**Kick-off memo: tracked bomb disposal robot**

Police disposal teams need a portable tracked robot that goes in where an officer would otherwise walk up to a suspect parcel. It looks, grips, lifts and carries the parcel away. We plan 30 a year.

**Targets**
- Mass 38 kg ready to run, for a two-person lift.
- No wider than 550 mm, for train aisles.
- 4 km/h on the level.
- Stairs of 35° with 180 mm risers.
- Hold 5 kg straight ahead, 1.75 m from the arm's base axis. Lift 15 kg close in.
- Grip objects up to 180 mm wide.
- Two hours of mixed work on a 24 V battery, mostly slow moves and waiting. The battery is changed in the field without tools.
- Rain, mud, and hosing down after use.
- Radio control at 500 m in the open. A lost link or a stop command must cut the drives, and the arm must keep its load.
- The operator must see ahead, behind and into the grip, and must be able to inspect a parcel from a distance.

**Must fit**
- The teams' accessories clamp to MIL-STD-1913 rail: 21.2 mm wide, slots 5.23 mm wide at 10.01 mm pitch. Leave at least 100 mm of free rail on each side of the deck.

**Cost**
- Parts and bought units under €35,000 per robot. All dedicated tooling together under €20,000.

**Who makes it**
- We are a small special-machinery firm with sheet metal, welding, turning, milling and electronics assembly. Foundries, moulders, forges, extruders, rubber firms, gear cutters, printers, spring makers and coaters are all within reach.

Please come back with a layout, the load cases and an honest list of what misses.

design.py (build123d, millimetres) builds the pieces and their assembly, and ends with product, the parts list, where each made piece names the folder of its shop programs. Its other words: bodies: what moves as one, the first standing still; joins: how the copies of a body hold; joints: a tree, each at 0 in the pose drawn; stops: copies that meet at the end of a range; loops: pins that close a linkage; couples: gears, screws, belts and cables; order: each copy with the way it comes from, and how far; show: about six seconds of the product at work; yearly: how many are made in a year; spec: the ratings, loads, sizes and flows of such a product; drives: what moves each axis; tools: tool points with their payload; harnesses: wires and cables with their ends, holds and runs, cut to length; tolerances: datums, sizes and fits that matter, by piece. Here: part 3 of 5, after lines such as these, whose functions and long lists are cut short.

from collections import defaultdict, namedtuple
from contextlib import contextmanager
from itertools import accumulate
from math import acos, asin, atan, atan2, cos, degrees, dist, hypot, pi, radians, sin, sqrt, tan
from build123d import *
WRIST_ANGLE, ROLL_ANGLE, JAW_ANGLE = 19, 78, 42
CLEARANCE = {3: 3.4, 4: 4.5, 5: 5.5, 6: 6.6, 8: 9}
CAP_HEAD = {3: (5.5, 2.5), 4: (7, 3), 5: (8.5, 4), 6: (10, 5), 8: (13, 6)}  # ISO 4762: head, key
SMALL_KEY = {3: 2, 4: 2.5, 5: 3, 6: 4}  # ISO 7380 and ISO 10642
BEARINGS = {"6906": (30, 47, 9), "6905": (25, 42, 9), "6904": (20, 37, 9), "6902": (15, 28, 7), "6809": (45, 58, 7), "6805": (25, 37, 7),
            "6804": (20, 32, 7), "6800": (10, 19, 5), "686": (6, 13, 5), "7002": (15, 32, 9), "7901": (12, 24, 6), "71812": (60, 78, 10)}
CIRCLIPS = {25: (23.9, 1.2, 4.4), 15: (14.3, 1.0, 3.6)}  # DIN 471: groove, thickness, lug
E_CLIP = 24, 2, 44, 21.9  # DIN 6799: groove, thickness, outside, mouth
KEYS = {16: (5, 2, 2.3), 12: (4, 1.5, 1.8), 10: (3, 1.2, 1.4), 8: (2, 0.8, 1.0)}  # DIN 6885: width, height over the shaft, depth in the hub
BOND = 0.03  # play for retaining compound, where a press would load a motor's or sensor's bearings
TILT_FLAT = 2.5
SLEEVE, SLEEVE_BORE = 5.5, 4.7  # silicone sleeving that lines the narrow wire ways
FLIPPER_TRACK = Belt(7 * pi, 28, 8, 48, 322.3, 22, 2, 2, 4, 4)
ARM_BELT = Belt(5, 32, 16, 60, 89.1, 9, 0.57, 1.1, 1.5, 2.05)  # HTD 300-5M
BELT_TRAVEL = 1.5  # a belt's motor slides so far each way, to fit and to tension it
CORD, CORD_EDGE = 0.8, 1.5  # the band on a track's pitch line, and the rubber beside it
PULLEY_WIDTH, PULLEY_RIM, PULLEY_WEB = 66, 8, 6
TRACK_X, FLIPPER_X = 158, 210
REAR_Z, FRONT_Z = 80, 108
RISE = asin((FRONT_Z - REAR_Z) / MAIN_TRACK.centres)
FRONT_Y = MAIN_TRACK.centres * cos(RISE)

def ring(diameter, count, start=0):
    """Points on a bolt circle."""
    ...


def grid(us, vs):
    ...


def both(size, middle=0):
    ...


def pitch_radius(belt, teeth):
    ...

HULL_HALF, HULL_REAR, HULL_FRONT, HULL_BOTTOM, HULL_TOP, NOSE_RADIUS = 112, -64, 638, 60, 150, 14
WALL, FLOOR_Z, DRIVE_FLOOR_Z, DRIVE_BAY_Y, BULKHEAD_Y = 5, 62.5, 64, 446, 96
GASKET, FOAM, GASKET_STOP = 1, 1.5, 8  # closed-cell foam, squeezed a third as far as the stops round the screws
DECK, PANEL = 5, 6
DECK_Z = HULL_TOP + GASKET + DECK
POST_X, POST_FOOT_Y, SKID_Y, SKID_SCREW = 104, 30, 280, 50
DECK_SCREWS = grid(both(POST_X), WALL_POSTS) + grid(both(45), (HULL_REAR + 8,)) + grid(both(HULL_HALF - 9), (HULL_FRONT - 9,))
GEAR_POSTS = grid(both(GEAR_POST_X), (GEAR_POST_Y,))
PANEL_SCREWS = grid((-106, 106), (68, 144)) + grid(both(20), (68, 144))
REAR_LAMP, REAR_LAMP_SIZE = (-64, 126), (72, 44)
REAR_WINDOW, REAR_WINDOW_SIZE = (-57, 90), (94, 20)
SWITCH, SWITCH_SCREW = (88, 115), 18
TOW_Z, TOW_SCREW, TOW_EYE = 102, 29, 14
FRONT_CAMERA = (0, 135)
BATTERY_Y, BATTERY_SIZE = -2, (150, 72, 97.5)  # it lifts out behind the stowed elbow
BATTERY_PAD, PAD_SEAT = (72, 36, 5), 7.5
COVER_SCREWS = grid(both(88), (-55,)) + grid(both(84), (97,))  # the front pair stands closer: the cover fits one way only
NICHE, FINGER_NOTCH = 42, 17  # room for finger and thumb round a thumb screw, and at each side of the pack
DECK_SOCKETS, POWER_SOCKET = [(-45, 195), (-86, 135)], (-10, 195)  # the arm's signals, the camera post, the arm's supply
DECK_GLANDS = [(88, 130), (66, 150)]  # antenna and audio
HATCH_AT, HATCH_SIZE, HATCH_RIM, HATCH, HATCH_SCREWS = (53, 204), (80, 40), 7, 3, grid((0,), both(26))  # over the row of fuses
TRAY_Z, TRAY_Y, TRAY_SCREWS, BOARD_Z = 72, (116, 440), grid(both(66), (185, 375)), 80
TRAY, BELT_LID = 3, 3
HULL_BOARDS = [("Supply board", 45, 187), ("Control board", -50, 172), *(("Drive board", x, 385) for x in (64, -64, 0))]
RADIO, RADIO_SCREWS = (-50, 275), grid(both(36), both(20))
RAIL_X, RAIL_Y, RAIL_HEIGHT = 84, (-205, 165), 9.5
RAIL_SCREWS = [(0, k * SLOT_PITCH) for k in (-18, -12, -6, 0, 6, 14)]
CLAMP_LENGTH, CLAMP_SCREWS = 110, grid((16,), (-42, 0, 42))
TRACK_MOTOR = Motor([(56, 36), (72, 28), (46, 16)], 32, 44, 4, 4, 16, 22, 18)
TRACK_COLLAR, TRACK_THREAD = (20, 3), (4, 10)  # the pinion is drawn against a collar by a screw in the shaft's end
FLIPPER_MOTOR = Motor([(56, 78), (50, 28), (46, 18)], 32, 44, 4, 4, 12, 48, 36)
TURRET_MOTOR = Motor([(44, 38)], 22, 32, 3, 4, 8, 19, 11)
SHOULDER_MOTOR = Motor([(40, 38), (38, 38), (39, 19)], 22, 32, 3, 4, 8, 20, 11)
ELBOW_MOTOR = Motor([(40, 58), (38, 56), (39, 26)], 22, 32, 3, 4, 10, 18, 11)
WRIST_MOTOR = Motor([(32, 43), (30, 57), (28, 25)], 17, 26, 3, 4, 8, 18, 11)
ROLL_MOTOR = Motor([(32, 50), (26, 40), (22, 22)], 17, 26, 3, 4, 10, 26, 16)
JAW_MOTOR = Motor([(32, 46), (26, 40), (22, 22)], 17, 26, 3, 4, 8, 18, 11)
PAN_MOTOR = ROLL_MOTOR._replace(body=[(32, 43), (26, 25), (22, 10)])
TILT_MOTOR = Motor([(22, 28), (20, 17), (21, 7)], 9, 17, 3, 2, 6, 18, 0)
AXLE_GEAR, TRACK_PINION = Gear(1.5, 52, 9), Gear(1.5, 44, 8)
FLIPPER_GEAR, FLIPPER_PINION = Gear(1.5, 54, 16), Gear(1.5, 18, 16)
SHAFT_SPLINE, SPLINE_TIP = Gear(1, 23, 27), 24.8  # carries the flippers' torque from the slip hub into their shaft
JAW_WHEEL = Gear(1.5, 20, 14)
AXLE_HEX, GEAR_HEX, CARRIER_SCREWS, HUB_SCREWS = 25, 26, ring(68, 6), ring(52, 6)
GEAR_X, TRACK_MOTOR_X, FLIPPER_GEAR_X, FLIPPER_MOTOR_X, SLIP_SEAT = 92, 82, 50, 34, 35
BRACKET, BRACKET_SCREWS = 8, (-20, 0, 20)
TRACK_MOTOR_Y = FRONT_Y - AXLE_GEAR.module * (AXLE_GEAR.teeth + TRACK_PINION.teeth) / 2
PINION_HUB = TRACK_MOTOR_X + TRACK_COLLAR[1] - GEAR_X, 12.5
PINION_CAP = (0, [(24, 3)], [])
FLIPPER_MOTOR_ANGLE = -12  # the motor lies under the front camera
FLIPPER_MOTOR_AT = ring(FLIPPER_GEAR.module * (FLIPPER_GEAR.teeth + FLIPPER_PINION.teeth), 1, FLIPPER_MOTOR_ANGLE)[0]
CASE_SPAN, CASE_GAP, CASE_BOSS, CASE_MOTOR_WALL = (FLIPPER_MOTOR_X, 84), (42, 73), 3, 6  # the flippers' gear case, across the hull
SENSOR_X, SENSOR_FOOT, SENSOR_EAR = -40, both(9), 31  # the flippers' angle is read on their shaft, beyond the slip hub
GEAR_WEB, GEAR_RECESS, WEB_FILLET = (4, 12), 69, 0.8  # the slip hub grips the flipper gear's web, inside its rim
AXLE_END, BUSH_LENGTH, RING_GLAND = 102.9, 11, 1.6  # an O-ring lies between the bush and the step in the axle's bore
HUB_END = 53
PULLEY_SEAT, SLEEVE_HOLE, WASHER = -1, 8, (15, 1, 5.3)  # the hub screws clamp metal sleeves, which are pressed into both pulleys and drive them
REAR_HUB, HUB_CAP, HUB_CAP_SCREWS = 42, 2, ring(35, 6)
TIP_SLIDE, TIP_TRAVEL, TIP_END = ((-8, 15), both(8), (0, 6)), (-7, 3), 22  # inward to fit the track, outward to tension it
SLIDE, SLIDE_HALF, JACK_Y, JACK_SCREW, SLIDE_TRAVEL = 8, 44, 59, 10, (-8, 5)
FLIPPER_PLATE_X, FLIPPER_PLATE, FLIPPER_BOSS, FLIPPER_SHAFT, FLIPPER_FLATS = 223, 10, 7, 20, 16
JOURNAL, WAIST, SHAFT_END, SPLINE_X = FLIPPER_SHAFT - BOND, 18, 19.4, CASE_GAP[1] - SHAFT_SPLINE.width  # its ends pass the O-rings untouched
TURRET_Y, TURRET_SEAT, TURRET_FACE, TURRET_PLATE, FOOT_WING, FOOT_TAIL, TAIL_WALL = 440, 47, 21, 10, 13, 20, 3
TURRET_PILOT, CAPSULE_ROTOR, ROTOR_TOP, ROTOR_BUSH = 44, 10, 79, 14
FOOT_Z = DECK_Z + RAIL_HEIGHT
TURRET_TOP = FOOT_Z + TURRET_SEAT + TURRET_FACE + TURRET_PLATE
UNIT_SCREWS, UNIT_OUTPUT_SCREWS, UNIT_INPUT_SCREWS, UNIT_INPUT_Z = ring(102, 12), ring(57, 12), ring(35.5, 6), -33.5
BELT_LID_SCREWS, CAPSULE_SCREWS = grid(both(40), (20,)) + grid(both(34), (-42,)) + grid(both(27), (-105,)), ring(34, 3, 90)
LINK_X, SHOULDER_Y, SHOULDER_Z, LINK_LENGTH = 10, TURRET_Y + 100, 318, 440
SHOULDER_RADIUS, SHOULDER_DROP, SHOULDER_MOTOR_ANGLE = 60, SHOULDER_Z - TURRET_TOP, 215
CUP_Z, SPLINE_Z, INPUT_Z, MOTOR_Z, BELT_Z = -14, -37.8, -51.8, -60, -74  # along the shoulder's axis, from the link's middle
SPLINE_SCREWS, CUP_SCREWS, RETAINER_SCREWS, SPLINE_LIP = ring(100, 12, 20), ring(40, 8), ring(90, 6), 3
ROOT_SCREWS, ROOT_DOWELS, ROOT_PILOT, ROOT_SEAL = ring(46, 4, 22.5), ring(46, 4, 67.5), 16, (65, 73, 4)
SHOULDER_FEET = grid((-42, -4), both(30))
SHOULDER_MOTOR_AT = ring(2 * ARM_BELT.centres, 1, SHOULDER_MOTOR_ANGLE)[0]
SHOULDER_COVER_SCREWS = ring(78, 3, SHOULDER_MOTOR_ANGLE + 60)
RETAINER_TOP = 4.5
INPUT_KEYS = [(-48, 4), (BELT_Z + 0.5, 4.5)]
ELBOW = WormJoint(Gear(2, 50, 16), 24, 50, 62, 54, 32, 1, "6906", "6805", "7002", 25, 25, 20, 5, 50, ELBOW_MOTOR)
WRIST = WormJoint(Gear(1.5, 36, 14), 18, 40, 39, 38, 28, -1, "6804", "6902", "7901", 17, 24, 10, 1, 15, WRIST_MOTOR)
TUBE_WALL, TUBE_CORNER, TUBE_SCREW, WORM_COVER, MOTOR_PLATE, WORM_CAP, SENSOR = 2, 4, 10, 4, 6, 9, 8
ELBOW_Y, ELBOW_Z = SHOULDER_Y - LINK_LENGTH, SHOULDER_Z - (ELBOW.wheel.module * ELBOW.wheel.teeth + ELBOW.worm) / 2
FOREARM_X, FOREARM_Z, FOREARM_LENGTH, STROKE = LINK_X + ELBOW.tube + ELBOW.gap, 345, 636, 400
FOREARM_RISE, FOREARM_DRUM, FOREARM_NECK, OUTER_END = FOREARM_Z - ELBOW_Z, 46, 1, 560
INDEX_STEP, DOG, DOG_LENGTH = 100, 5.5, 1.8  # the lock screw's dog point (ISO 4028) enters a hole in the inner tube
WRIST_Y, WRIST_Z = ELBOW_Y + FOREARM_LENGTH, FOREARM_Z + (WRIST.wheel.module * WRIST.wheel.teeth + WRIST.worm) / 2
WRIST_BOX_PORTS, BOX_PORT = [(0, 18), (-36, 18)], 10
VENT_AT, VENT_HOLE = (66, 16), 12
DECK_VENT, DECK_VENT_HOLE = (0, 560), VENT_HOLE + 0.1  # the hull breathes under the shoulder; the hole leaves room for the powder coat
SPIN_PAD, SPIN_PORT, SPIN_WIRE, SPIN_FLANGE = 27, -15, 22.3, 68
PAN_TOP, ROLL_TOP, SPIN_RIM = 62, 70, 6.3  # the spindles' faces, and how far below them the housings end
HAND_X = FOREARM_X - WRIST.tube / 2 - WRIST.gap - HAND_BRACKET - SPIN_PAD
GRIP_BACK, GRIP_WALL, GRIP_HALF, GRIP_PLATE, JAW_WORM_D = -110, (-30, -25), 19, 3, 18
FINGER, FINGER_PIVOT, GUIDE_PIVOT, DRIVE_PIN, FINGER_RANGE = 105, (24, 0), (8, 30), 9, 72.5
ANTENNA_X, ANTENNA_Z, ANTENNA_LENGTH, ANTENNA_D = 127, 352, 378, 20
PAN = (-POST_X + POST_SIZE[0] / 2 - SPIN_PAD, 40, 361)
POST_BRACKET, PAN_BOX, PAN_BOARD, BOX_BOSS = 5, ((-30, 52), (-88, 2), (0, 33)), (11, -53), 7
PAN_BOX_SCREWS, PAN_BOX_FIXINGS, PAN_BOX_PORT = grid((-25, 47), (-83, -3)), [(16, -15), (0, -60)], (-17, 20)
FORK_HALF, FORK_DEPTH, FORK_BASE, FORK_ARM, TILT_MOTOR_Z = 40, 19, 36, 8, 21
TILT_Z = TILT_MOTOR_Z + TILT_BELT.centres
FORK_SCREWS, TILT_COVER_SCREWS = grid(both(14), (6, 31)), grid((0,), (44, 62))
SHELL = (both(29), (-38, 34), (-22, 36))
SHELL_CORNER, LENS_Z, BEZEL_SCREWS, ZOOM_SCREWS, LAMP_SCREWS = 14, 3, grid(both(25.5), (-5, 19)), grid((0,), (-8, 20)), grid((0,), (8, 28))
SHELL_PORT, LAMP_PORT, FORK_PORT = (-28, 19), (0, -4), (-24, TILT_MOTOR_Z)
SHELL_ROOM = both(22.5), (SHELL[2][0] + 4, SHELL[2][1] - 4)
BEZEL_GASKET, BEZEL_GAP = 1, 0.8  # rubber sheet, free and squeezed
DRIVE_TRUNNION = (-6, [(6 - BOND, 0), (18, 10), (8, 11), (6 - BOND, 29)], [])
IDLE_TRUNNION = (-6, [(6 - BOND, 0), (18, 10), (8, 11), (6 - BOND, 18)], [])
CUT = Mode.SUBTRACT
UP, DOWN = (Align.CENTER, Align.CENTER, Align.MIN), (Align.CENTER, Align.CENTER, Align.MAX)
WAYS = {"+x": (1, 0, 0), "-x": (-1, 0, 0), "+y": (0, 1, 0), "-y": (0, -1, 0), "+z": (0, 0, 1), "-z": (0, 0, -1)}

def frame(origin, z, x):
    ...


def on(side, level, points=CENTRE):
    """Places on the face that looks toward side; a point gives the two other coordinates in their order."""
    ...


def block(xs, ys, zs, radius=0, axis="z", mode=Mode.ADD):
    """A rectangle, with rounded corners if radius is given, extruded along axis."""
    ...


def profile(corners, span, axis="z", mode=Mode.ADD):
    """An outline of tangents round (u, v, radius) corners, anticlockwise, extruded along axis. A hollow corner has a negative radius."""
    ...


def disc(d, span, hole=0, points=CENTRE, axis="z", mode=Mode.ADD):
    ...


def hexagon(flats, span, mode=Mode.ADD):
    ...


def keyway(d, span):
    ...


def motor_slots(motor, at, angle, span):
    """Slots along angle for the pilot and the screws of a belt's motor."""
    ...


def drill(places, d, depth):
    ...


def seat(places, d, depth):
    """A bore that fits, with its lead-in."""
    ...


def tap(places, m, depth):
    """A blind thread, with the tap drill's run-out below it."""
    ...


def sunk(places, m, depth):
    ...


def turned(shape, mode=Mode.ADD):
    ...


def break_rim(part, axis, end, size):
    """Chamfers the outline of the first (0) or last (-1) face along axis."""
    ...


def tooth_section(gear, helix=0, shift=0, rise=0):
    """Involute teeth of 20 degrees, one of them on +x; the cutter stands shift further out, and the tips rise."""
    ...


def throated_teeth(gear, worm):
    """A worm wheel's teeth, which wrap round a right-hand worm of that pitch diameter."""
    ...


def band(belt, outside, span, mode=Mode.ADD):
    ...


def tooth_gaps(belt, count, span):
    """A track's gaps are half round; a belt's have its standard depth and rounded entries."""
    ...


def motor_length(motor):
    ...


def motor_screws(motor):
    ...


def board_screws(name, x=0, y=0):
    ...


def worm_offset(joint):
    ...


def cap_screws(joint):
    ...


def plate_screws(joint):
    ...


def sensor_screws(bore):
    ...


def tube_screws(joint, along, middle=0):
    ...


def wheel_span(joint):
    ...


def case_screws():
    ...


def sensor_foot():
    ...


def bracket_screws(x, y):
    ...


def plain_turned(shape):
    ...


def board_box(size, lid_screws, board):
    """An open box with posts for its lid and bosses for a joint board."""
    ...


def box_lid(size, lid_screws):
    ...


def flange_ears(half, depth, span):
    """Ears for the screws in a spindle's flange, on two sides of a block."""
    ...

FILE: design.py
def make_post_box():
    with BuildPart() as box:
        board_box(PAN_BOX, PAN_BOX_SCREWS, PAN_BOARD)
        drill(on("-z", 0, PAN_BOX_FIXINGS), 3.4, 2.5)
        drill(on("-z", 0, [(0, SPIN_PORT)]), 14, 2.5)
        drill(on("-x", PAN_BOX[0][0], [PAN_BOX_PORT]), BOX_PORT, 2.5)
    return box.part


def make_post_lid():
    return box_lid(PAN_BOX, PAN_BOX_SCREWS)


def make_fork_base():
    with BuildPart() as base:
        block(both(FORK_HALF), both(FORK_DEPTH), (0, FORK_BASE))
        flange_ears(24, FORK_DEPTH, (0, 6))
        break_rim(base, Axis.Z, -1, 1.5)
        drill(on("+x", FORK_HALF, [(0, TILT_MOTOR_Z)]), TILT_MOTOR.body[0][0] + 2 * BELT_TRAVEL, 2 * FORK_HALF)
        block((-26, -6), (-4, 16.5), (0, TILT_MOTOR_Z), 4.2, mode=CUT)  # wire way
        drill(on("-y", -FORK_DEPTH, [FORK_PORT]), 6, FORK_DEPTH)
        tap(on("+x", FORK_HALF, FORK_SCREWS) + on("-x", -FORK_HALF, FORK_SCREWS), 3, 9)
    return base.part


def fork_arm(driven):
    with BuildPart() as arm:
        profile([(-FORK_DEPTH, 0), (FORK_DEPTH, 0), (0, TILT_Z, FORK_DEPTH)], (0, FORK_ARM))
        break_rim(arm, Axis.Z, -1, 0.8)
        seat(on("-z", 0, [(0, TILT_Z)]), 13, 5)
        drill(on("+z", FORK_ARM, [(0, TILT_Z)]), 10, FORK_ARM)
        sunk(on("+z", FORK_ARM, FORK_SCREWS), 3, FORK_ARM)
        if driven:
            drill(on("+z", FORK_ARM, [(0, TILT_MOTOR_Z)]), 24, 2)
            motor_slots(TILT_MOTOR, (0, TILT_MOTOR_Z), 90, (0, FORK_ARM))
            drill(on("+z", FORK_ARM, TILT_COVER_SCREWS), 3, FORK_ARM)
    return arm.part


def make_drive_arm():
    return fork_arm(True)


def make_idle_arm():
    return fork_arm(False)


def make_tilt_cover():
    with BuildPart() as cover:
        profile([(0, TILT_MOTOR_Z, 15), (0, TILT_Z, 11.5)], (0, 13))
        fillet(cover.edges().group_by(Axis.Z)[-1], 3)
        profile([(0, TILT_MOTOR_Z, 13), (0, TILT_Z, 9.5)], (0, 11), mode=CUT)
        disc(8, (0, 12), points=TILT_COVER_SCREWS)
        sunk(on("+z", 13, TILT_COVER_SCREWS), 3, 13)
    return cover.part


def make_camera_shell():
    xs, (back, front), (low, high) = SHELL
    with BuildPart() as shell:
        block(*SHELL, SHELL_CORNER, "y")
        break_rim(shell, Axis.Y, 0, 3)
        block(SHELL_ROOM[0], (back + 3, front), SHELL_ROOM[1], 9, "y", CUT)
        seat(on("+x", xs[1]) + on("-x", xs[0]), 6, 6.5)
        tap(on("+y", front, BEZEL_SCREWS), 3, 7)
        sunk(on("-z", low, ZOOM_SCREWS), 3, 4)
        drill(on("+z", high, LAMP_SCREWS), 3, 4)
        drill(on("+z", high, [LAMP_PORT]), SLEEVE, 4)
        drill(on("+x", xs[1], [SHELL_PORT]), 7, 6.5)
    return shell.part

def make_bezel_gasket():
    with BuildPart() as gasket:
        block(SHELL[0], SHELL[2], (0, BEZEL_GASKET), SHELL_CORNER)
        block(both(21.5), SHELL_ROOM[1], (0, BEZEL_GASKET), 9, mode=CUT)
        drill(on("+z", BEZEL_GASKET, BEZEL_SCREWS), 3.2, BEZEL_GASKET)
    return gasket.part


def make_camera_bezel():
    with BuildPart() as bezel:
        block(SHELL[0], (0, 4), SHELL[2], SHELL_CORNER, "y")
        drill(on("+y", 4, [(0, LENS_Z)]), 40, 2.2)
        drill(on("+y", 4, [(0, LENS_Z)]), 28, 4)
        drill(on("+y", 4, BEZEL_SCREWS), 3.4, 4)
    return bezel.part


def make_drive_trunnion():
    end = DRIVE_TRUNNION[1][-1][1]
    with BuildPart() as trunnion:
        turned(DRIVE_TRUNNION)
        block(both(3), (TILT_FLAT, 4), (end - 9.5, end), mode=CUT)
    return trunnion.part


def make_idle_trunnion():
    return plain_turned(IDLE_TRUNNION)


# ======== Bought parts
def make_screw(kind, m, length):
    """The origin lies in the face that bears on the work, or in the top of a countersunk or set screw."""
    with BuildPart() as screw:
        disc(m, (-length, 0))
        top, key = 0, SMALL_KEY.get(m, 0.7 * m)
        if kind == "Cap":
            top, key = m, CAP_HEAD[m][1]
            disc(CAP_HEAD[m][0], (0, top))
        elif kind == "Sunk":
            Cone(m / 2, 1.12 * m, 0.62 * m, align=DOWN)
        elif kind == "Set":
            key = m / 2
        else:
            top = 0.55 * m if kind == "Button" else 0.83 * m
            disc(1.9 * m, (0, 0.3 * top))
            with Locations((0, 0, 0.3 * top)):
                Cone(0.95 * m, 0.55 * m, 0.7 * top, align=UP)
        hexagon(key, (top - 0.4 * m, top), CUT)
    return screw.part


def make_knurled_screw(m, length, head, height, dog=0):
    with BuildPart() as screw:
        turned((-length - dog, [(DOG, -length)] * bool(dog) + [(m, 0), (m + 6, height / 2), (head, height)], []))
        disc(head / 5, (height / 2, height), points=ring(1.1 * head, 8), mode=CUT)
    return screw.part


def make_dowel(d, length):
    return plain_turned((0, [(d, length)], []))


def make_round(d, height, hole=0):
    with BuildPart() as part:
        disc(d, (0, height), hole)
    return part.part


def make_pane(size, height):
    with BuildPart() as pane:
        block(both(size[0] / 2 - 0.5), both(size[1] / 2 - 0.5), (0, height), 3.5)
    return pane.part


def make_thin_nut():
    with BuildPart() as nut:
        hexagon(18, (0, 6))
        disc(12, (0, 6), mode=CUT)
    return nut.part


def make_inner_ring(name):
    bore, outside, width = BEARINGS[name]
    return make_round(bore + 0.32 * (outside - bore), width, bore)


def make_outer_ring(name):
    bore, outside, width = BEARINGS[name]
    with BuildPart() as outer:
        disc(outside, (0, width), outside - 0.32 * (outside - bore))
        disc(outside - 1, (0.3, width - 0.3), bore + 0.32 * (outside - bore) + 0.1)
    return outer.part


def make_circlip(d):
    groove, thick, lug = CIRCLIPS[d]
    with BuildPart() as clip:
        disc(groove + lug, (0, thick), points=[(0, 0.5)])
        block(both(lug + 0.6), (-groove / 2 - lug, 0), (0, thick), 1.2)
        disc(groove, (0, thick), mode=CUT)
        block(both(0.6), (-d, 0), (0, thick), mode=CUT)
        disc(1.7, (0, thick), points=grid(both(0.6 + lug / 2), (-groove / 2 - lug / 2,)), mode=CUT)
    return clip.part


def make_e_clip():
    groove, thick, outside, mouth = E_CLIP
    with BuildPart() as clip:
        disc(outside, (0, thick), groove)
        disc(groove / 2, (0, thick), points=ring(groove, 3)[1:], mode=CUT)
        profile([(0, -mouth / 2), (6, -mouth / 2), (outside / 2, -16), (outside / 2, 16), (6, mouth / 2), (0, mouth / 2)], (0, thick), mode=CUT)
    return clip.part


def make_key():
    with BuildPart() as key:
        profile([(-2.5, 0, 2.5), (2.5, 0, 2.5)], (0, 5))
    return key.part


def make_shaft_seal(bore, outside, width):
    with BuildPart() as seal:
        disc(outside, (0, width), bore)
        disc(outside - 3, (0, width - 2), bore + 2, mode=CUT)
    return seal.part


def make_flanged_bush():
    return plain_turned((-BUSH_LENGTH, [(22, 0), (28, 1, 0, 0)], [(20.03, 1)]))


def make_cord_band(belt):
    with BuildPart() as cord:
        band(belt, CORD / 2, both(belt.width / 2 - CORD_EDGE))
        band(belt, -CORD / 2, both(belt.width / 2), CUT)
    return cord.part


def make_worm_wheel(joint):
    half, (start, end) = joint.wheel.width / 2, wheel_span(joint)
    with BuildPart() as wheel:
        throated_teeth(joint.wheel, joint.worm)
        if joint is ELBOW:  # a web between hub and rim
            for span in ((-half, -2.5), (2.5, half)):
                disc(85, span, 40, mode=CUT)
            drill(on("+z", half, ring(62, 6)), 18, 2 * half)
        turned((start, [(joint.hexagon + 7.5, end)], []))
        hexagon(joint.hexagon, (start, end), CUT)
    return wheel.part


def make_jaw_wheel():
    half = JAW_WHEEL.width / 2
    with BuildPart() as wheel:
        throated_teeth(JAW_WHEEL, JAW_WORM_D)
        seat(on("+z", half) + on("-z", -half), 6, half)
        drill(on("+z", half, ring(2 * DRIVE_PIN, 1, -90 / JAW_WHEEL.teeth)), 4, 2 * half)  # a quarter pitch off: turned over, it suits the other finger
    return wheel.part


def make_slip_hub():
    start, end, spline = (x - FLIPPER_GEAR_X for x in (*CASE_GAP, SPLINE_X))
    with BuildPart() as hub:
        turned((start, [(25, spline - 1), (SLIP_SEAT, GEAR_WEB[1]), (68, GEAR_WEB[1] + 5), (30, end)], [(FLIPPER_SHAFT, end)]))
        extrude(Pos(0, 0, spline) * tooth_section(SHAFT_SPLINE, shift=0.05, rise=0.1), end - spline, dir=WAYS["+z"], mode=CUT)
    return hub.part


def make_slip_nut():
    with BuildPart() as nut:
        turned((-3, [(68, 0)], [(SLIP_SEAT, 0)]))
        hexagon(46, (-7, -3))
        disc(SLIP_SEAT, (-7, 0), mode=CUT)
    return nut.part


def make_gearmotor(motor):
    with BuildPart() as case:
        if motor is TURRET_MOTOR:
            (side, length), = motor.body
            block(both(side / 2), both(side / 2), (-length, 0), 8)
            disc(36, (20, 112), points=[(0, -length / 2)], axis="x")
        else:
            faces = accumulate((-length for _, length in motor.body), initial=0)
            turned((-motor_length(motor), [(d, face) for (d, _), face in zip(motor.body, faces)][::-1], []))
        disc(motor.pilot - 0.03, (0, 2))
        drill(on("+z", 2), (TRACK_COLLAR[0] if motor is TRACK_MOTOR else motor.shaft) + 0.1, 12)
        drill(on("+z", 0, motor_screws(motor)), motor.thread, 9)
    return case.part


def make_motor_shaft(motor):
    with BuildPart() as shaft:
        turned((-9.9, [(motor.shaft - BOND, motor.reach)], []))
        if motor.shaft in KEYS:
            width, height, _ = KEYS[motor.shaft]
            block((0, motor.shaft / 2 + height), both(width / 2 - 0.01), (motor.reach - 1 - motor.key, motor.reach - 1))
        else:
            block((TILT_FLAT, 4), both(3), (motor.reach - 9.5, motor.reach), mode=CUT)
        if motor is TRACK_MOTOR:
            disc(TRACK_COLLAR[0], (-9.9, TRACK_COLLAR[1]))
            drill(on("+z", motor.reach), *TRACK_THREAD)
    return shaft.part


def make_belt_pulley(belt, count, bore, flanged):
    """One pulley of each pair is plain, so that the belt slides on."""
    d, half = 2 * (pitch_radius(belt, count) - belt.inside), belt.width / 2 + 0.5
    with BuildPart() as pulley:
        disc(d, both(half), bore)
        tooth_gaps(belt, count, both(half))
        for span in ((-half - 1, -half), (half, half + 1)) * flanged:
            disc(d + 4, span, bore)
        if bore in KEYS:
            keyway(bore, both(half + 1))
        elif bore > 12:
            block((0, bore / 2 + 2.3), both(2.5), both(half + 1), mode=CUT)
        else:
            block((TILT_FLAT + BOND, 3.5), both(2), both(half))
    return pulley.part


def make_turret_unit_housing():
    with BuildPart() as case:
        turned((-27.5, [(89.97, 0), (115, 9), (90, 20)], [(35.9, 2), (76.9, 20)]))
        drill(on("+z", 9, UNIT_SCREWS), 4.5, 9)
    return case.part


def make_turret_unit_output():
    with BuildPart() as output:
        turned((2.3, [(76, TURRET_FACE), (TURRET_PILOT - 0.03, TURRET_FACE + 1.8)], [(35.9, TURRET_FACE + 1.8)]))
        drill(on("+z", TURRET_FACE, UNIT_OUTPUT_SCREWS), 4, 6)
    return output.part


def make_turret_unit_input():
    with BuildPart() as shaft:
        turned((UNIT_INPUT_Z, [(42, -27.9), (35, TURRET_FACE + 1)], [(29, TURRET_FACE + 1)]))
        drill(on("-z", UNIT_INPUT_Z, UNIT_INPUT_SCREWS), 3, 4.5)
    return shaft.part


def make_capsule_stator():
    with BuildPart() as capsule:
        turned((-8, [(42, -BELT_LID), (22, 66)], [(0, 56), (CAPSULE_ROTOR + 0.1, 66)]))
        sunk(on("-z", -8, CAPSULE_SCREWS), 3, 6)
    return capsule.part


def make_circular_spline():
    with BuildPart() as spline:
        turned((INPUT_Z, [(109.97, SPLINE_Z)], [(81.4, SPLINE_Z)]))
        drill(on("+z", SPLINE_Z, SPLINE_SCREWS), 5.5, 14)
    return spline.part


def make_flexspline():
    with BuildPart() as cup:
        disc(80.7, (INPUT_Z, CUP_Z - 0.5), 77.8)
        disc(79, (CUP_Z - 1.5, CUP_Z - 0.5), 26)
        disc(52, (CUP_Z - 7, CUP_Z), 26)
        drill(on("+z", CUP_Z, CUP_SCREWS), CLEARANCE[8], 7)
    return cup.part


def make_wave_generator():
    span = INPUT_Z - 6.2, SPLINE_Z
    with BuildPart() as plug:
        turned((span[0], [(31.4, INPUT_Z + 0.3), (77.2, SPLINE_Z)], [(14 + BOND, SPLINE_Z)]))
        block((0, 9.3), both(2.5), span, mode=CUT)
    return plug.part


def make_battery():
    with BuildPart() as pack:
        block(both(BATTERY_SIZE[0] / 2), both(BATTERY_SIZE[1] / 2), (0, BATTERY_SIZE[2]), 11)
        break_rim(pack, Axis.Z, -1, 2)
        for y in both(BATTERY_SIZE[1] / 2):  # finger grips
            block(both(FINGER_NOTCH), both(6, y), (BATTERY_SIZE[2] - 22, BATTERY_SIZE[2] - 5), 4, "y", CUT)
    return pack.part


def make_radio():
    with BuildPart() as radio:
        block(both(40), both(27), (0, 3), 3)
        block(both(31), both(27), (3, 24), 2)
        drill(on("+z", 3, RADIO_SCREWS), 3.4, 3)
    return radio.part


def make_main_switch():
    with BuildPart() as switch:
        block(both(16), both(22), (0, 3), 2)
        block(both(10.8), both(13.8), (-20, 0), 3.5)
        block(both(8.2), both(13.2), (0.5, 3), mode=CUT)
        drill(on("+z", 3, grid((0,), both(SWITCH_SCREW))), 3.4, 3)
    return switch.part


def make_switch_boot():
    with BuildPart() as boot:
        profile([(-13, 0.5), (13, 0.5), (13, 7), (0, 4.5), (-13, 4)], both(8), "x")
    return boot.part


def make_drive_camera():
    return plain_turned((-24, [(20, 0), (16, 3.8)], [(0, 2.8), (9, 3.8)]))


def make_deck_socket():
    with BuildPart() as socket:
        turned((-9, [(16, 0), (12, 16)], []))
        hexagon(19, (0, 4))
    return socket.part


def make_gland():
    with BuildPart() as gland:
        turned((-8, [(12, 5.5), (16.7, 17), (14, 22)], []))
        hexagon(15, (0, 3.5))
        disc(5.2, (-8, 22), mode=CUT)
    return gland.part


def make_vent():
    return plain_turned((-3.5, [(VENT_HOLE - 0.1, 0), (24, 9, 0.5, 2)], []))


def make_grommet(hole, wall, bore):
    return plain_turned((-wall - 1.5, [(hole + 3, -wall), (hole, 0), (hole + 3, 1.5)], [(bore, 1.5)]))


def make_o_ring(bore, cord):
    with BuildPart() as o_ring:
        Torus((bore + cord) / 2, cord / 2)
    return o_ring.part


def make_tie_mount():
    with BuildPart() as mount:
        block(both(6), both(6), (0, 4), 1.5)
        block(both(2), both(6), (1, 2.6), mode=CUT)
    return mount.part


def make_antenna():
    return plain_turned((-18, [(12, 0), (ANTENNA_D + 2, 30), (ANTENNA_D, ANTENNA_LENGTH - 10), (ANTENNA_D + 6, ANTENNA_LENGTH)], []))


def make_zoom_camera():
    with BuildPart() as camera:
        block(both(20), (-18, 26), both(21, LENS_Z), 8, "y")
        disc(34, (26, 33), points=[(0, LENS_Z)], axis="y")
        drill(on("-z", LENS_Z - 21, ZOOM_SCREWS), 3, 6)
    return camera.part


def make_twin_lamp():
    with BuildPart() as lamp:
        disc(30, (-12, 38), points=grid(both(19), (16,)), axis="y")
        fillet(lamp.edges().group_by(Axis.Y)[0], 5)
        block(both(14), (-6, 34), (0, 12))
        drill(on("+y", 38, grid(both(19), (16,))), 24, 2)
        drill(on("+z", 12, LAMP_SCREWS), 3.4, 12)
    return lamp.part


def make_sensor_stator(bore):
    with BuildPart() as stator:
        turned((0, [(bore + 27, SENSOR)], [(bore + 10.6, SENSOR)]))
        drill(on("+z", SENSOR, sensor_screws(bore)), 3.4, SENSOR)
    return stator.part


def make_rotor(outside, span, bore=0):
    with BuildPart() as rotor:
        disc(outside, span, bore)
    return rotor.part


# ======== Assembly: each copy's place, body and joins, in the order in which it goes in
# Machine screws get medium threadlocker, which also seals those that pass the hull's walls. Gears and worms are greased.
PLACES, BODIES, JOINS, STEPS, SCREWS = defaultdict(list), defaultdict(list), [], [[]], {}
STANDARDS = {"Cap": "ISO4762 M", "Sunk": "ISO10642 M", "Button": "ISO7380 M", "Set": "ISO4026 M", "Tapping": "TAPPING "}


def point(place, *local):
    return [round(v, 4) for v in (place * Pos(*local)).position]


def heading(place, side="+z", length=1):
    return [round(v * length, 6) for v in (place * Pos(*WAYS[side])).position - place.position]


def copy_of(piece, body, place):
    PLACES[piece].append(place)
    BODIES[body].append(f"{piece}-{len(PLACES[piece])}")
    return BODIES[body][-1]


def last(piece):
    return f"{piece}-{len(PLACES[piece])}"


def put_unit(parts, place, side="+z", travel=40):
    """One step for the (piece, body, turn) parts of a bought unit."""
    names = [copy_of(piece, body, place * Rot(0, 0, sum(turn))) for piece, body, *turn in parts]
    STEPS[-1].append({"put": names, "from": heading(place, side), "travel": travel})
    return names


def put(piece, body, place, side="+z", travel=40, **joins):
    """One step: the piece comes from its own side; press="Hull" joins it to the last copy of that piece."""
    name, = put_unit([(piece, body)], place, side, travel)
    JOINS.extend([name, last(other), kind] for kind, other in joins.items())


def put_all(piece, body, places, side="+z", travel=30, **joins):
    names = [copy_of(piece, body, place) for place in places]
    STEPS[-1].append({"put": names, "from": heading(places[0], side), "travel": travel})
    JOINS.extend([name, last(other), kind] for kind, other in joins.items() for name in names)
    return names


def put_belt(piece, body, place, cord=None):
    """A belt or track goes on with its slide drawn in, and is then tensioned."""
    names = [copy_of(name, body, place) for name in (piece, cord) if name]
    STEPS[-1] += [{"put": [name], "in_place": "wound"} for name in names]
    if cord:
        JOINS.append([*names, "overmould"])


def put_screws(kind, m, length, body, place, spots, aside=None):
    """Screws under an overhang come in from aside."""
    name = f"{kind} screw {'' if kind == 'Tapping' else 'M'}{m}x{length}"
    SCREWS[name] = kind, m, length
    put_all(name, body, [place * spot for spot in spots], travel=length + 2)
    if aside:
        STEPS[-1][-1] = {"put": STEPS[-1][-1]["put"], "path": [heading(place * spots[0], "+z", length + 2), heading(place, aside, 60)]}


def put_bearing(size, outer, inner, place, side, housing, travel=45, by="press"):
    """Presses or bonds a bearing into the last housing; gives the name of its inner ring."""
    names = put_unit([(f"Bearing {size} outer", outer), (f"Bearing {size} inner", inner)], place, side, travel)
    JOINS.append([names[0], last(housing), by])
    return names[1]


def seated(shaft, *names, by="press"):
    JOINS.extend([name, last(shaft), by] for name in names)


def put_motor(name, fixed, turning, place, wall, length, turn=0, head="Sunk"):
    """A gearmotor behind a wall, with its face screws."""
    motor = MOTORS[name][0]
    put_unit([(f"{name} gearmotor", fixed), (f"{name} motor shaft", turning, turn)], place, "-z", motor.reach + 80)
    put_screws(head, motor.thread, length, fixed, place, on("+z", wall, motor_screws(motor)))


def put_sensor(name, fixed, turning, place):
    """A ring encoder with its screws; gives the name of its rotor."""
    _, rotor = put_unit([(f"{name} sensor stator", fixed), (f"{name} sensor rotor", turning)], place)
    put_screws("Button", 3, 12, fixed, place, on("+z", SENSOR, sensor_screws(SENSORS[name][0])))
    return rotor


@contextmanager
def group(name, *path):
    """What is built aside, and then brought in along path, given from its place outward."""
    STEPS.append([])
    yield
    steps = STEPS.pop()
    STEPS[-1] += [{"group": name, "steps": steps}, {"put": ["@" + name], "path": [list(move) for move in path]}]


def meshing(gear, pinion, turn, toward):
    """The pinion's angle, where the gear stands at turn and the pinion lies toward that angle."""
    return toward + 180 + 180 / pinion.teeth - (turn - toward) * gear.teeth / pinion.teeth


MOTORS = {
    "Track": (TRACK_MOTOR, "flat brushless gear motor 72 mm, 24 V 220 W, planetary 24:1, 142 rpm, 11.5 N m, Hall sensors, power-off brake", 1050),
    "Flipper": (FLIPPER_MOTOR, "flat brushless gear motor 56 mm, 24 V 90 W, planetary 531:1, 11 rpm, 50 N m, Hall sensors, power-off brake for 90 N m", 1250),
    "Turret": (TURRET_MOTOR, "right-angle servo gear motor, 24 V 40 W, 5:1, 800 rpm, 0.36 N m, CAN controller, multi-turn encoder, brake", 480),
    "Shoulder": (SHOULDER_MOTOR, "planetary servo gear motor 40 mm, 24 V 100 W, 9:1, 640 rpm, 1.2 N m, CAN controller, multi-turn encoder, brake", 560),
    "Elbow": (ELBOW_MOTOR, "planetary servo gear motor 40 mm, 24 V 120 W, 66:1, 100 rpm, 8.4 N m, CAN controller, encoder, brake", 840),
    "Wrist": (WRIST_MOTOR, "planetary gear motor 32 mm, 24 V 55 W, 103:1, 70 rpm, 5.7 N m, SSI encoder, power-off brake", 470),
    "Roll": (ROLL_MOTOR, "planetary gear motor 32 mm, 24 V 20 W, 411:1, 12 rpm, 10 N m, multi-turn absolute SSI encoder, power-off brake", 380),
    "Jaw": (JAW_MOTOR, "planetary gear motor 32 mm, 24 V 33 W, 246:1, 30 rpm, 6.9 N m, multi-turn absolute SSI encoder, power-off brake", 360),
    "Pan": (PAN_MOTOR, "planetary gear motor 32 mm, 24 V 4 W, 295:1, 10 rpm, 1.5 N m, multi-turn absolute SSI encoder", 220),
    "Tilt": (TILT_MOTOR, "planetary gear motor 22 mm, 24 V 2 W, 316:1, 10 rpm, 0.8 N m, multi-turn absolute SSI encoder", 90),
}
SENSORS = {"Elbow": (25, 30), "Wrist": (15, 18), "Flipper": (FLIPPER_SHAFT, 24)}  # bore, grams
BASE = Location()
ON_DECK = Pos(0, 0, DECK_Z)
REAR_FACE = frame((0, HULL_REAR - GASKET, 0), "-y", "+x")
SIDES = {"right": "+x", "left": "-x"}
TRACK_LINE = (0, cos(RISE), sin(RISE))
FRONT_AXLE = {name: frame((0, FRONT_Y, FRONT_Z), side, TRACK_LINE) for name, side in SIDES.items()}
FOOT = Pos(0, TURRET_Y, FOOT_Z)
SHOULDER = frame((LINK_X, SHOULDER_Y, SHOULDER_Z), "+x", "+y")
ELBOW_AT = frame((LINK_X, ELBOW_Y, ELBOW_Z), "+x", "+y")
FOREARM = frame((FOREARM_X, ELBOW_Y, FOREARM_Z), "+x", "+y")
MOUTH = frame((FOREARM_X, ELBOW_Y + OUTER_END, FOREARM_Z), "+y", "-x")
WRIST_AT = frame((FOREARM_X, WRIST_Y, WRIST_Z), "-x", "+y")
WRIST_BOX_AT = frame((FOREARM_X + WRIST.tube / 2 + WORM_COVER, WRIST_Y, WRIST_Z), "+x", "+y")
ROLL = Pos(HAND_X, WRIST_Y, WRIST_Z) * Rot(WRIST_ANGLE, 0, 0) * frame((0, -SPIN_PORT, 0), "+y", "+x")
GRIP = ROLL * Location((0, 0, ROLL_TOP - GRIP_BACK), ROLL_ANGLE)
FINGERS = {"lower": GRIP, "upper": GRIP * Rot(0, 0, 180)}
FINGER_LINE = Vector(sin(radians(JAW_ANGLE)), 0, cos(radians(JAW_ANGLE)))
POST_FACE = Pos(*PAN) * on("+x", SPIN_PAD)[0]
PAN_BOX_AT = POST_FACE * Pos(0, 0, POST_BRACKET)
HEAD = Pos(*PAN) * Pos(0, 0, PAN_TOP)
CAMERA = HEAD * Pos(0, 0, TILT_Z)
MAST_FACE = frame((HULL_HALF, 0, 0), "+x", "+y")


def finger_place(side, pivot):
    return FINGERS[side] * frame((pivot[0], 0, pivot[1]), "+y", tuple(FINGER_LINE))


def fit_flipper_drive():
    """The gear case is built on the bench; the shaft then comes in through the hull's right wall and the loose axle gear."""
    case, axle = frame((0, FRONT_Y, FRONT_Z), "+x", "+y"), FRONT_AXLE["right"]
    hub, motor = axle * Pos(0, 0, FLIPPER_GEAR_X), case * Pos(*FLIPPER_MOTOR_AT)
    turn = meshing(FLIPPER_GEAR, FLIPPER_PINION, degrees(RISE), FLIPPER_MOTOR_ANGLE)
    with group("flipper drive", (0, 0, 100)):
        put("Gear case", "base", case)
        put("Flanged bush", "base", motor * on("-z", CASE_GAP[1])[0], travel=55, press="Gear case")
        inner = put_bearing("6904", "base", "flippers", case * Pos(0, 0, CASE_GAP[0] - 9), "+z", "Gear case", 60)
        put("Flipper pinion", "flipper pinion", motor * Location((0, 0, FLIPPER_GEAR_X), turn), "-z", 60)
        put_motor("Flipper", "base", "flipper pinion", motor * Pos(0, 0, FLIPPER_MOTOR_X), CASE_MOTOR_WALL, 12, turn)
        STEPS[-1][-1].update(travel=60)
        seated("Flipper motor shaft", last("Flipper pinion"), by="glue")
        with group("slip clutch", (0, -80, 17)):
            put("Slip hub", "flippers", hub)
            put("Flipper gear", "flippers", hub, "-z")
            put("Slip hub nut", "flippers", hub * Pos(0, 0, GEAR_WEB[0]), "-z")
        outer = put_bearing("6905", "base", "flippers", case * Pos(0, 0, CASE_GAP[1]), "+z", "Gear case")
    put_screws("Sunk", 4, 20, "base", BASE, on("-z", HULL_BOTTOM, case_screws()))
    bracket = case * Pos(0, 0, SENSOR_X)
    with group("flipper sensor", (0, 0, 100)):
        put("Sensor bracket", "base", bracket)
        rotor = put_sensor("Flipper", "base", "flippers", bracket * Pos(0, 0, BRACKET))
    put_screws("Sunk", 4, 12, "base", BASE, on("-z", HULL_BOTTOM, sensor_foot()))
    with group("flipper shaft", (480, 0, 0)):
        put("Flipper shaft", "flippers", axle)
        put("Journal sleeve", "flippers", axle * Pos(0, 0, CASE_GAP[1]), travel=170, glue="Flipper shaft")
    seated("Flipper shaft", inner, rotor, by="glue")
    seated("Journal sleeve", outer, by="glue")


def fit_track_drive(side):
    axle, body, way = FRONT_AXLE[side], f"{side} axle", WAYS[SIDES[side]][0]
    wall = axle * Pos(0, 0, HULL_HALF)
    carrier = frame(wall.position, SIDES[side], "+y")
    with group(f"{side} carrier", heading(axle, "+z", 160)):
        put("Bearing carrier", "base", carrier)
        put("Shaft seal", "base", wall * Pos(0, 0, 27), "-z", press="Bearing carrier")
        outer = put_bearing("6906", "base", body, wall * Pos(0, 0, 18), "-z", "Bearing carrier")
        put("Drive axle", body, wall, travel=70)  # a tube in the carrier's open bore backs the inner ring
        put("Carrier spacer", "base", wall * Pos(0, 0, 7), "-z", 50)
        # The second bearing is pressed by both rings at once, with the carrier's flange and the axle's end backed.
        inner = put_bearing("6906", "base", body, wall * Pos(0, 0, -2), "-z", "Bearing carrier")
        seated("Drive axle", outer, inner)
        put("Axle ring", body, wall * Pos(0, 0, AXLE_END - BUSH_LENGTH - RING_GLAND / 2), travel=20)
        put("Carrier ring", "base", wall * Pos(0, 0, 0.4), "-z")
    put_screws("Sunk", 4, 12, "base", carrier, on("+z", 7, CARRIER_SCREWS))
    put("E-clip 24", body, frame(point(axle, 0, 0, GEAR_X - E_CLIP[1] - 0.05), SIDES[side], "-z"), "-x", 70, snap="Drive axle")
    place = frame((way * TRACK_MOTOR_X, TRACK_MOTOR_Y, FRONT_Z), SIDES[side], (0, way, 0))
    turn = meshing(AXLE_GEAR, TRACK_PINION, way * degrees(RISE), 90 + 90 * way)
    pinion = place * Location((0, 0, GEAR_X - TRACK_MOTOR_X), turn)
    with group(f"{side} drive", (0, -6, 0), (0, 0, 100)):
        put("Motor bracket", "base", place)
        put_motor("Track", "base", f"{side} pinion", place, BRACKET, 16, turn)
        put("Track pinion", f"{side} pinion", pinion, glue="Track motor shaft")
        put("Pinion cap", f"{side} pinion", pinion * Pos(0, 0, PINION_HUB[1]))
        put_screws("Sunk", TRACK_THREAD[0], 12, f"{side} pinion", pinion, on("+z", PINION_HUB[1] + PINION_CAP[1][0][1]))
    put_screws("Sunk", 4, 12, "base", BASE, on("-z", HULL_BOTTOM, bracket_screws(way * TRACK_MOTOR_X, TRACK_MOTOR_Y)))


def fit_drives():
    put("Hull", "base", BASE)
    for side, axle in FRONT_AXLE.items():
        put("Axle gear", f"{side} axle", axle * Pos(0, 0, GEAR_X), "-z")
    fit_flipper_drive()
    for side in SIDES:
        fit_track_drive(side)


def fit_electronics():
    with group("tray", (0, 0, 100)):
        put("Board tray", "base", Pos(0, 0, TRAY_Z))
        put_all("Standoff", "base", [spot for board in HULL_BOARDS for spot in on("+z", TRAY_Z, board_screws(*board))], "-z", press="Board tray")
    put_screws("Button", 4, 8, "base", BASE, on("+z", TRAY_Z + TRAY, TRAY_SCREWS))
    for name, x, y in HULL_BOARDS:
        put(name, "base", Pos(x, y, BOARD_Z), travel=90)
        put_screws("Button", 3, 6, "base", BASE, on("+z", BOARD_Z + 1.6, board_screws(name, x, y)))
    put("Radio", "base", Pos(*RADIO, TRAY_Z + TRAY), travel=90)
    put_screws("Button", 3, 6, "base", Pos(*RADIO, TRAY_Z + TRAY), on("+z", 3, RADIO_SCREWS))
    put("Drive camera", "base", on("+y", HULL_FRONT - WALL, [FRONT_CAMERA])[0], "-z", 4.5, glue="Hull")
    put("Panel gasket", "base", REAR_FACE * Pos(0, 0, -GASKET))
    with group("rear panel", (0, -50, 0)):
        put("Rear panel", "base", REAR_FACE)
        put("Rear lamp", "base", REAR_FACE * Pos(*REAR_LAMP, PANEL - 3), glue="Rear panel")
        put("Rear window", "base", REAR_FACE * Pos(*REAR_WINDOW, PANEL - 2), glue="Rear panel")
        put("Drive camera", "base", REAR_FACE * Pos(*REAR_WINDOW), "-z", glue="Rear panel")
        put("Main switch", "base", REAR_FACE * Pos(*SWITCH, PANEL))
        put("Switch boot", "base", REAR_FACE * Pos(*SWITCH, PANEL), glue="Main switch")
        put_screws("Button", 3, 8, "base", REAR_FACE * Pos(*SWITCH, PANEL), on("+z", 3, grid((0,), both(SWITCH_SCREW))))
        put("Tow bracket", "base", REAR_FACE * Pos(0, TOW_Z, PANEL))
        put_screws("Cap", 5, 12, "base", REAR_FACE * Pos(0, TOW_Z, PANEL), on("+z", 6.5, grid((0,), both(TOW_SCREW))))
    put_screws("Sunk", 4, 12, "base", REAR_FACE, on("+z", PANEL, PANEL_SCREWS))


def fit_running_gear(side):
    axle, body, idler, tip = FRONT_AXLE[side], f"{side} axle", f"{side} idler", f"{side} tip"
    wall = frame((0, 0, REAR_Z), SIDES[side], "+y") * Pos(0, 0, HULL_HALF)
    skid = frame((0, SKID_Y, REAR_Z), SIDES[side], "+y" if side == "right" else "-y") * Pos(0, 0, HULL_HALF)
    put("Track skid", "base", skid)
    put_screws("Button", 5, 16, "base", skid, on("+z", 8, grid(both(SKID_SCREW), (0,))))
    stub = wall * Pos(0, 0, SLIDE)
    with group(f"{side} stub", heading(wall, "+z", 30)):
        put("Tension slide", "base", wall)
        put("Rear stub", "base", stub)
        put_screws("Sunk", 6, 16, "base", wall, on("-z", 0))
    put_screws("Button", 5, 16, "base", stub, on("+z", 0, grid(both(POST_FOOT_Y), (0,))))
    jack = wall * Pos(JACK_Y, 0)
    put("Jack block", "base", jack)
    put_screws("Sunk", 4, 12, "base", jack, on("+z", SLIDE, grid((0,), both(JACK_SCREW))))
    put_screws("Set", 4, 20, "base", wall, on("+x", SLIDE_HALF + 20, [(0, SLIDE / 2)]))
    rear = frame((0, 0, REAR_Z), SIDES[side], TRACK_LINE) * Pos(0, 0, TRACK_X)
    with group(f"{side} rear pulley", heading(wall, "+z", 70)):
        put("Rear pulley", idler, rear)
        seated("Rear stub", *[put_bearing("6902", idler, "base", rear * end, "+z", "Rear pulley") for end in on("+z", 11) + on("-z", -11)])
    put("Stub cap", "base", rear * Pos(0, 0, 18))
    put_screws("Sunk", 6, 16, "base", rear, on("+z", 23))
    put("Hub cap", idler, rear * Pos(0, 0, PULLEY_WIDTH / 2))
    put_screws("Tapping", 2.9, 9.5, idler, rear, on("+z", PULLEY_WIDTH / 2 + HUB_CAP, HUB_CAP_SCREWS))
    front, outer = axle * Pos(0, 0, TRACK_X), axle * Location((0, 0, FLIPPER_X), 180)
    with group(f"{side} front pulleys", heading(axle, "+z", 110)):
        put("Drive hub", body, front)
        put("Front pulley", body, front, travel=100)
        sleeves = put_all("Drive sleeve", body, [front * spot for spot in on("+z", 0, HUB_SCREWS)], travel=45, press="Front pulley")
        put("Flipper pulley", body, outer)
        seated("Flipper pulley", *sleeves)
        put_all("Washer 5x15", body, [outer * spot for spot in on("+z", PULLEY_SEAT, HUB_SCREWS)])
        put_screws("Cap", 5, 60, body, outer, on("+z", PULLEY_SEAT + WASHER[1], HUB_SCREWS))
    put("Circlip 25", body, front * Pos(0, 0, HUB_END + 0.05))
    put("Flanged bush", body, axle * Pos(0, 0, HULL_HALF + AXLE_END))
    JOINS.extend([last(piece), f"Drive axle-{len(PLACES['Drive hub'])}", kind] for piece, kind in (("Circlip 25", "snap"), ("Flanged bush", "press")))
    put_belt("Main track", "base", rear, "Main cord band")
    plate, end = axle * Location((0, 0, FLIPPER_PLATE_X), 180), outer * Pos(FLIPPER_TRACK.centres, 0)
    with group(f"{side} flipper", heading(axle, "+z", 50)):
        put("Tip pulley", tip, end)
        first = put_bearing("6800", tip, "flippers", end * on("-z", -6)[0], "+z", "Tip pulley")
        put("Tip sleeve", "flippers", end)
        second = put_bearing("6800", tip, "flippers", end * on("+z", 6)[0], "+z", "Tip pulley")
        put("Tip axle", "flippers", end, "-z")
        seated("Tip axle", first, second)
        put("Tip spacer", "flippers", end * Pos(0, 0, 11))
        slide = plate * Pos(FLIPPER_TRACK.centres, 0)
        put("Tip slide", "flippers", slide)
        put("Flipper plate", "flippers", plate)
        put_screws("Cap", 3, 12, "flippers", slide, on("+x", TIP_END, [(0, TIP_SLIDE[2][1] / 2)]))
        put_screws("Button", 5, 16, "flippers", slide, on("+z", FLIPPER_PLATE))
    put("Flipper cap", "flippers", plate * Pos(0, 0, FLIPPER_PLATE))
    put_screws("Sunk", 6, 16, "flippers", plate, on("+z", FLIPPER_PLATE + 4.5))
    put_belt("Flipper track", "flippers", outer, "Flipper cord band")

def fit_deck():
    put("Deck gasket", "base", Pos(0, 0, HULL_TOP))
    with group("deck", (0, 0, 90)):
        put("Deck", "base", Pos(0, 0, HULL_TOP + GASKET))
        put_all("Deck socket", "base", on("+z", DECK_Z, DECK_SOCKETS))
        put("Power socket", "base", Pos(*POWER_SOCKET, DECK_Z))
        put_all("Cable gland", "base", on("+z", DECK_Z, DECK_GLANDS))
        put("Vent", "base", Pos(*DECK_VENT, DECK_Z), glue="Deck")
        for rail in on("+z", DECK_Z, grid(both(RAIL_X), (TURRET_Y,))):
            put("Rail", "base", rail)
            put_screws("Cap", 4, 10, "base", rail, on("+z", RAIL_HEIGHT - 4.4, RAIL_SCREWS))
    put_screws("Sunk", 4, 12, "base", BASE, on("+z", DECK_Z, DECK_SCREWS + GEAR_POSTS))


def fit_fuse_hatch():
    """It comes off by hand, with the arm stowed."""
    hatch = ON_DECK * Pos(*HATCH_AT)
    with group("fuse hatch", (0, 0, 75), (200, 0, 0)):
        put("Fuse hatch", "base", hatch)
        put("Hatch gasket", "base", hatch * Pos(0, 0, GASKET - FOAM), "-z", glue="Fuse hatch")
    put_all("Screw ring", "base", [hatch * spot for spot in on("+z", GASKET + HATCH - 0.45, HATCH_SCREWS)])
    put_all("Thumb screw", "base", [hatch * spot for spot in on("+z", GASKET + HATCH, HATCH_SCREWS)])


def fit_battery():
    """Last of all, and from behind, as it is changed in the field."""
    STEPS[-1].append({"put": [copy_of("Battery", "base", Pos(0, BATTERY_Y, FLOOR_Z))], "path": [[0, 0, 97], [0, -130, 0]]})
    with group("battery cover", (0, 0, 6), (0, -190, 0)):
        put("Battery cover", "base", ON_DECK)
        put("Cover gasket", "base", ON_DECK * Pos(0, 0, GASKET - FOAM), "-z", glue="Battery cover")
        put("Battery pad", "base", ON_DECK * Pos(0, BATTERY_Y, PAD_SEAT - BATTERY_PAD[2]), "-z", glue="Battery cover")
    put_all("Screw ring", "base", on("+z", DECK_Z + 3.55, COVER_SCREWS))
    for spots, aside in ((COVER_SCREWS[::2], -100), (COVER_SCREWS[1::2], 100)):
        STEPS[-1].append({"put": [copy_of("Thumb screw", "base", spot) for spot in on("+z", DECK_Z + 4, spots)], "path": [[0, 0, 30], [aside, 0, 0]]})


def fit_turret():
    unit, belt = FOOT * Pos(0, 0, TURRET_SEAT), FOOT * Location((0, 0, 8), -90)
    pulley = FOOT * Pos(0, 0, TURRET_SEAT + UNIT_INPUT_Z)
    with group("turret", (0, 0, 60)):
        put("Arm foot", "base", FOOT)
        put_motor("Turret", "base", "turret pinion", FOOT * frame((0, -ARM_BELT.centres, FOOT_TAIL), "-z", "-y"), TAIL_WALL, 8, head="Button")
        put_unit([("Turret reducer housing", "base"), ("Turret reducer output", "turret"), ("Turret reducer input", "turret input")], unit)
        put("Turret shroud", "base", unit)
        put_screws("Cap", 4, 25, "base", unit, on("+z", 14.5, UNIT_SCREWS))
        put("Turret pulley", "turret input", pulley, "-z")
        put_screws("Sunk", 3, 16, "turret input", pulley, on("-z", -12, UNIT_INPUT_SCREWS))
        put("Motor pulley", "turret pinion", belt * Pos(ARM_BELT.centres, 0), "-z", glue="Turret motor shaft")
        put_belt("Arm belt", "base", belt)
        put("Belt lid", "base", FOOT * Pos(0, 0, -BELT_LID), "-z")
        put_screws("Button", 3, 8, "base", FOOT, on("-z", -BELT_LID, BELT_LID_SCREWS))
        put_unit([("Turret slip ring stator", "base"), ("Turret slip ring rotor", "turret")], FOOT, "-z", 100)
        put_screws("Sunk", 3, 8, "base", FOOT, on("-z", -8, CAPSULE_SCREWS))
    for turn in (0, 180):
        clamp = Location((0, TURRET_Y, DECK_Z), turn) * Pos(RAIL_X, 0)
        put("Rail clamp", "base", clamp, "+x", 8)
        put_screws("Cap", 5, 20, "base", clamp, on("+z", RAIL_HEIGHT + FOOT_WING, CLAMP_SCREWS))


def fit_shoulder():
    plate, belt = Pos(0, TURRET_Y, TURRET_TOP - TURRET_PLATE), SHOULDER * Location((0, 0, BELT_Z), SHOULDER_MOTOR_ANGLE)
    shaft = SHOULDER * Rot(0, 0, SHOULDER_MOTOR_ANGLE)
    keys = [shaft * frame((floor, 0, z), "+x", "+z") for z, floor in INPUT_KEYS]
    with group("shoulder", (0, 0, 60)):
        put("Shoulder housing", "turret", SHOULDER)
        with group("shoulder output", (60, 0, 0)):
            put("Shoulder shaft", "lower link", SHOULDER * Pos(0, 0, CUP_Z))
            pilot = put_bearing("6800", "lower link", "shoulder input", SHOULDER * Pos(0, 0, CUP_Z - 4), "-z", "Shoulder shaft", by="glue")
        seated("Shoulder shaft", *[put_bearing("71812", "turret", "lower link", SHOULDER * Pos(0, 0, z), "+z", "Shoulder housing", by="glue") for z in (-10, 0)])
        put("Bearing retainer", "turret", SHOULDER * Pos(0, 0, 10))
        put_screws("Sunk", 4, 12, "turret", SHOULDER, on("+z", 10 + RETAINER_TOP, RETAINER_SCREWS))
        put("Shoulder seal", "turret", SHOULDER * Pos(0, 0, 10 + RETAINER_TOP - ROOT_SEAL[2]), press="Bearing retainer")
        put("Flexspline", "lower link", SHOULDER, "-z", 50)
        put_screws("Cap", 8, 20, "lower link", SHOULDER, on("-z", CUP_Z - 7, CUP_SCREWS))
        put("Circular spline", "turret", SHOULDER, "-z")
        with group("shoulder input", (-60, 0, 0)):
            put("Input shaft", "shoulder input", shaft)
            put("Key", "shoulder input", keys[0], press="Input shaft")
            put("Wave generator", "shoulder input", shaft, travel=60, glue="Input shaft")
            seated("Input shaft", pilot)
        put("Turret plate", "turret", plate, "-z")
        put_screws("Sunk", 6, 20, "turret", plate, on("-z", 0, [(LINK_X + x, SHOULDER_Y - TURRET_Y + y) for x, y in SHOULDER_FEET]))
    put("Rotor bush", "turret", plate * Pos(0, 0, 2), travel=12, glue="Turret plate")  # soft, so that the rotor finds its own centre
    seated("Rotor bush", last("Turret slip ring rotor"), by="glue")
    put_screws("Cap", 4, 12, "turret", plate, on("+z", TURRET_PLATE - 3, UNIT_OUTPUT_SCREWS))
    with group("shoulder drive", (-130, 0, 0)):
        put("Input cover", "turret", SHOULDER)
        seated("Input shaft", put_bearing("6902", "turret", "shoulder input", SHOULDER * Pos(0, 0, MOTOR_Z - 6), "+z", "Input cover"))
        motor = SHOULDER * Location(SHOULDER_MOTOR_AT, SHOULDER_MOTOR_ANGLE) * on("-z", MOTOR_Z)[0]
        put_motor("Shoulder", "turret", "shoulder pinion", motor, 4, 10, head="Button")
    put_screws("Cap", 5, 30, "turret", SHOULDER, on("-z", MOTOR_Z, SPLINE_SCREWS))
    put("Key", "shoulder input", keys[1], travel=10, press="Input shaft")
    put("Shoulder pulley", "shoulder input", belt, "-z", glue="Input shaft")
    put("Motor pulley", "shoulder pinion", belt * Pos(ARM_BELT.centres, 0), "-z", glue="Shoulder motor shaft")
    put_belt("Arm belt", "turret", belt)
    put("Shoulder cover", "turret", SHOULDER * Pos(0, 0, MOTOR_Z - 6), "-z")
    put_screws("Cap", 3, 20, "turret", SHOULDER, on("-z", MOTOR_Z - 20.5, SHOULDER_COVER_SCREWS))
    put("Link root", "lower link", SHOULDER, travel=60)
    put_all("Dowel 6x24", "lower link", [SHOULDER * spot for spot in on("+z", ELBOW.tube / 2 - 24, ROOT_DOWELS)], press="Shoulder shaft")
    put_screws("Sunk", 6, 25, "lower link", SHOULDER, on("+z", ELBOW.tube / 2, ROOT_SCREWS))


def put_tube_screws(joint, body, place, along, middle=0):
    for side, z in (("+z", joint.tube / 2), ("-z", -joint.tube / 2)):
        put_screws("Button", 4, 8, body, place, on(side, z, tube_screws(joint, along, middle)))


def fit_worm_joint(name, joint, place, fixed, moving, turn):
    """Housing, worm, wheel, gearmotor and sensor; the cover's screws follow."""
    half, end, body = joint.tube / 2, joint.half + joint.spigot, f"{name.lower()} worm"
    axis = place * frame((0, worm_offset(joint), 0), (joint.side, 0, 0), "-y")
    output, phase = place * Rot(0, 0, turn), joint.side * (turn - 90) * joint.wheel.teeth
    put(f"{name} housing", fixed, place)
    large = put_bearing(joint.large, fixed, moving, place * Pos(0, 0, wheel_span(joint)[1]), "-z", f"{name} housing", 60)
    put(f"{name} shaft", moving, output, travel=80)
    put(f"{name} wheel", moving, output, "-z", 70)
    with group(f"{name.lower()} cover", heading(place, "-z", 40)):
        put(f"{name} cover", fixed, place * Pos(0, 0, -half))
        seated(f"{name} shaft", large, put_bearing(joint.small, fixed, moving, place * Pos(0, 0, -half), "+z", f"{name} cover"))
    small = BEARINGS[joint.small][0]
    put(f"Circlip {small}", moving, output * Pos(0, 0, -half - CIRCLIPS[small][1] - 0.05), "-z", snap=f"{name} shaft")
    seated(f"{name} shaft", put_sensor(name, fixed, moving, place * on("-z", -half - WORM_COVER)[0]), by="glue")
    put(f"{name} worm", body, axis * Rot(0, 0, phase), travel=end + joint.half + 5)
    STEPS[-1][-1].update(lead=pi * joint.wheel.module, at=point(axis))
    for spot in on("+z", end - BEARINGS[joint.thrust][2]) + on("-z", 3 - joint.half + BEARINGS[joint.thrust][2]):
        seated(f"{name} worm", put_bearing(joint.thrust, fixed, body, axis * spot, "+z", f"{name} housing", by="glue"))
    cap = axis * on("-z", -joint.half)[0]
    put(f"{name} cap", fixed, cap)
    put_screws("Cap", 3, 12, fixed, cap, on("+z", WORM_CAP - 3, cap_screws(joint)))
    motor = axis * on("-z", end + MOTOR_PLATE)[0]
    with group(f"{name.lower()} drive", heading(axis, "+z", 30)):
        put(f"{name} motor plate", fixed, motor)
        put_motor(name, fixed, body, motor, MOTOR_PLATE, 10, -phase)
    seated(f"{name} worm", last(f"{name} motor shaft"), by="glue")
    put_screws("Cap", 3, 12, fixed, motor, on("-z", 0, plate_screws(joint)))


def fit_board(body, place, size, board, ports):
    put_all("Grommet", body, [place * port for port in on("-x", size[0][0], ports)], travel=8)
    put("Joint board", body, place * Pos(*board, BOX_BOSS))
    put_screws("Tapping", 2.2, 6.5, body, place, on("+z", BOX_BOSS + 1.6, board_screws("Joint board", *board)))


def fit_lid(name, body, place, size, lid_screws):  # lid and box are bedded in a bead of silicone
    put(name, body, place * Pos(0, 0, size[2][1]), travel=10)
    put_screws("Tapping", 2.9, 9.5, body, place, on("+z", size[2][1] + 2, lid_screws))
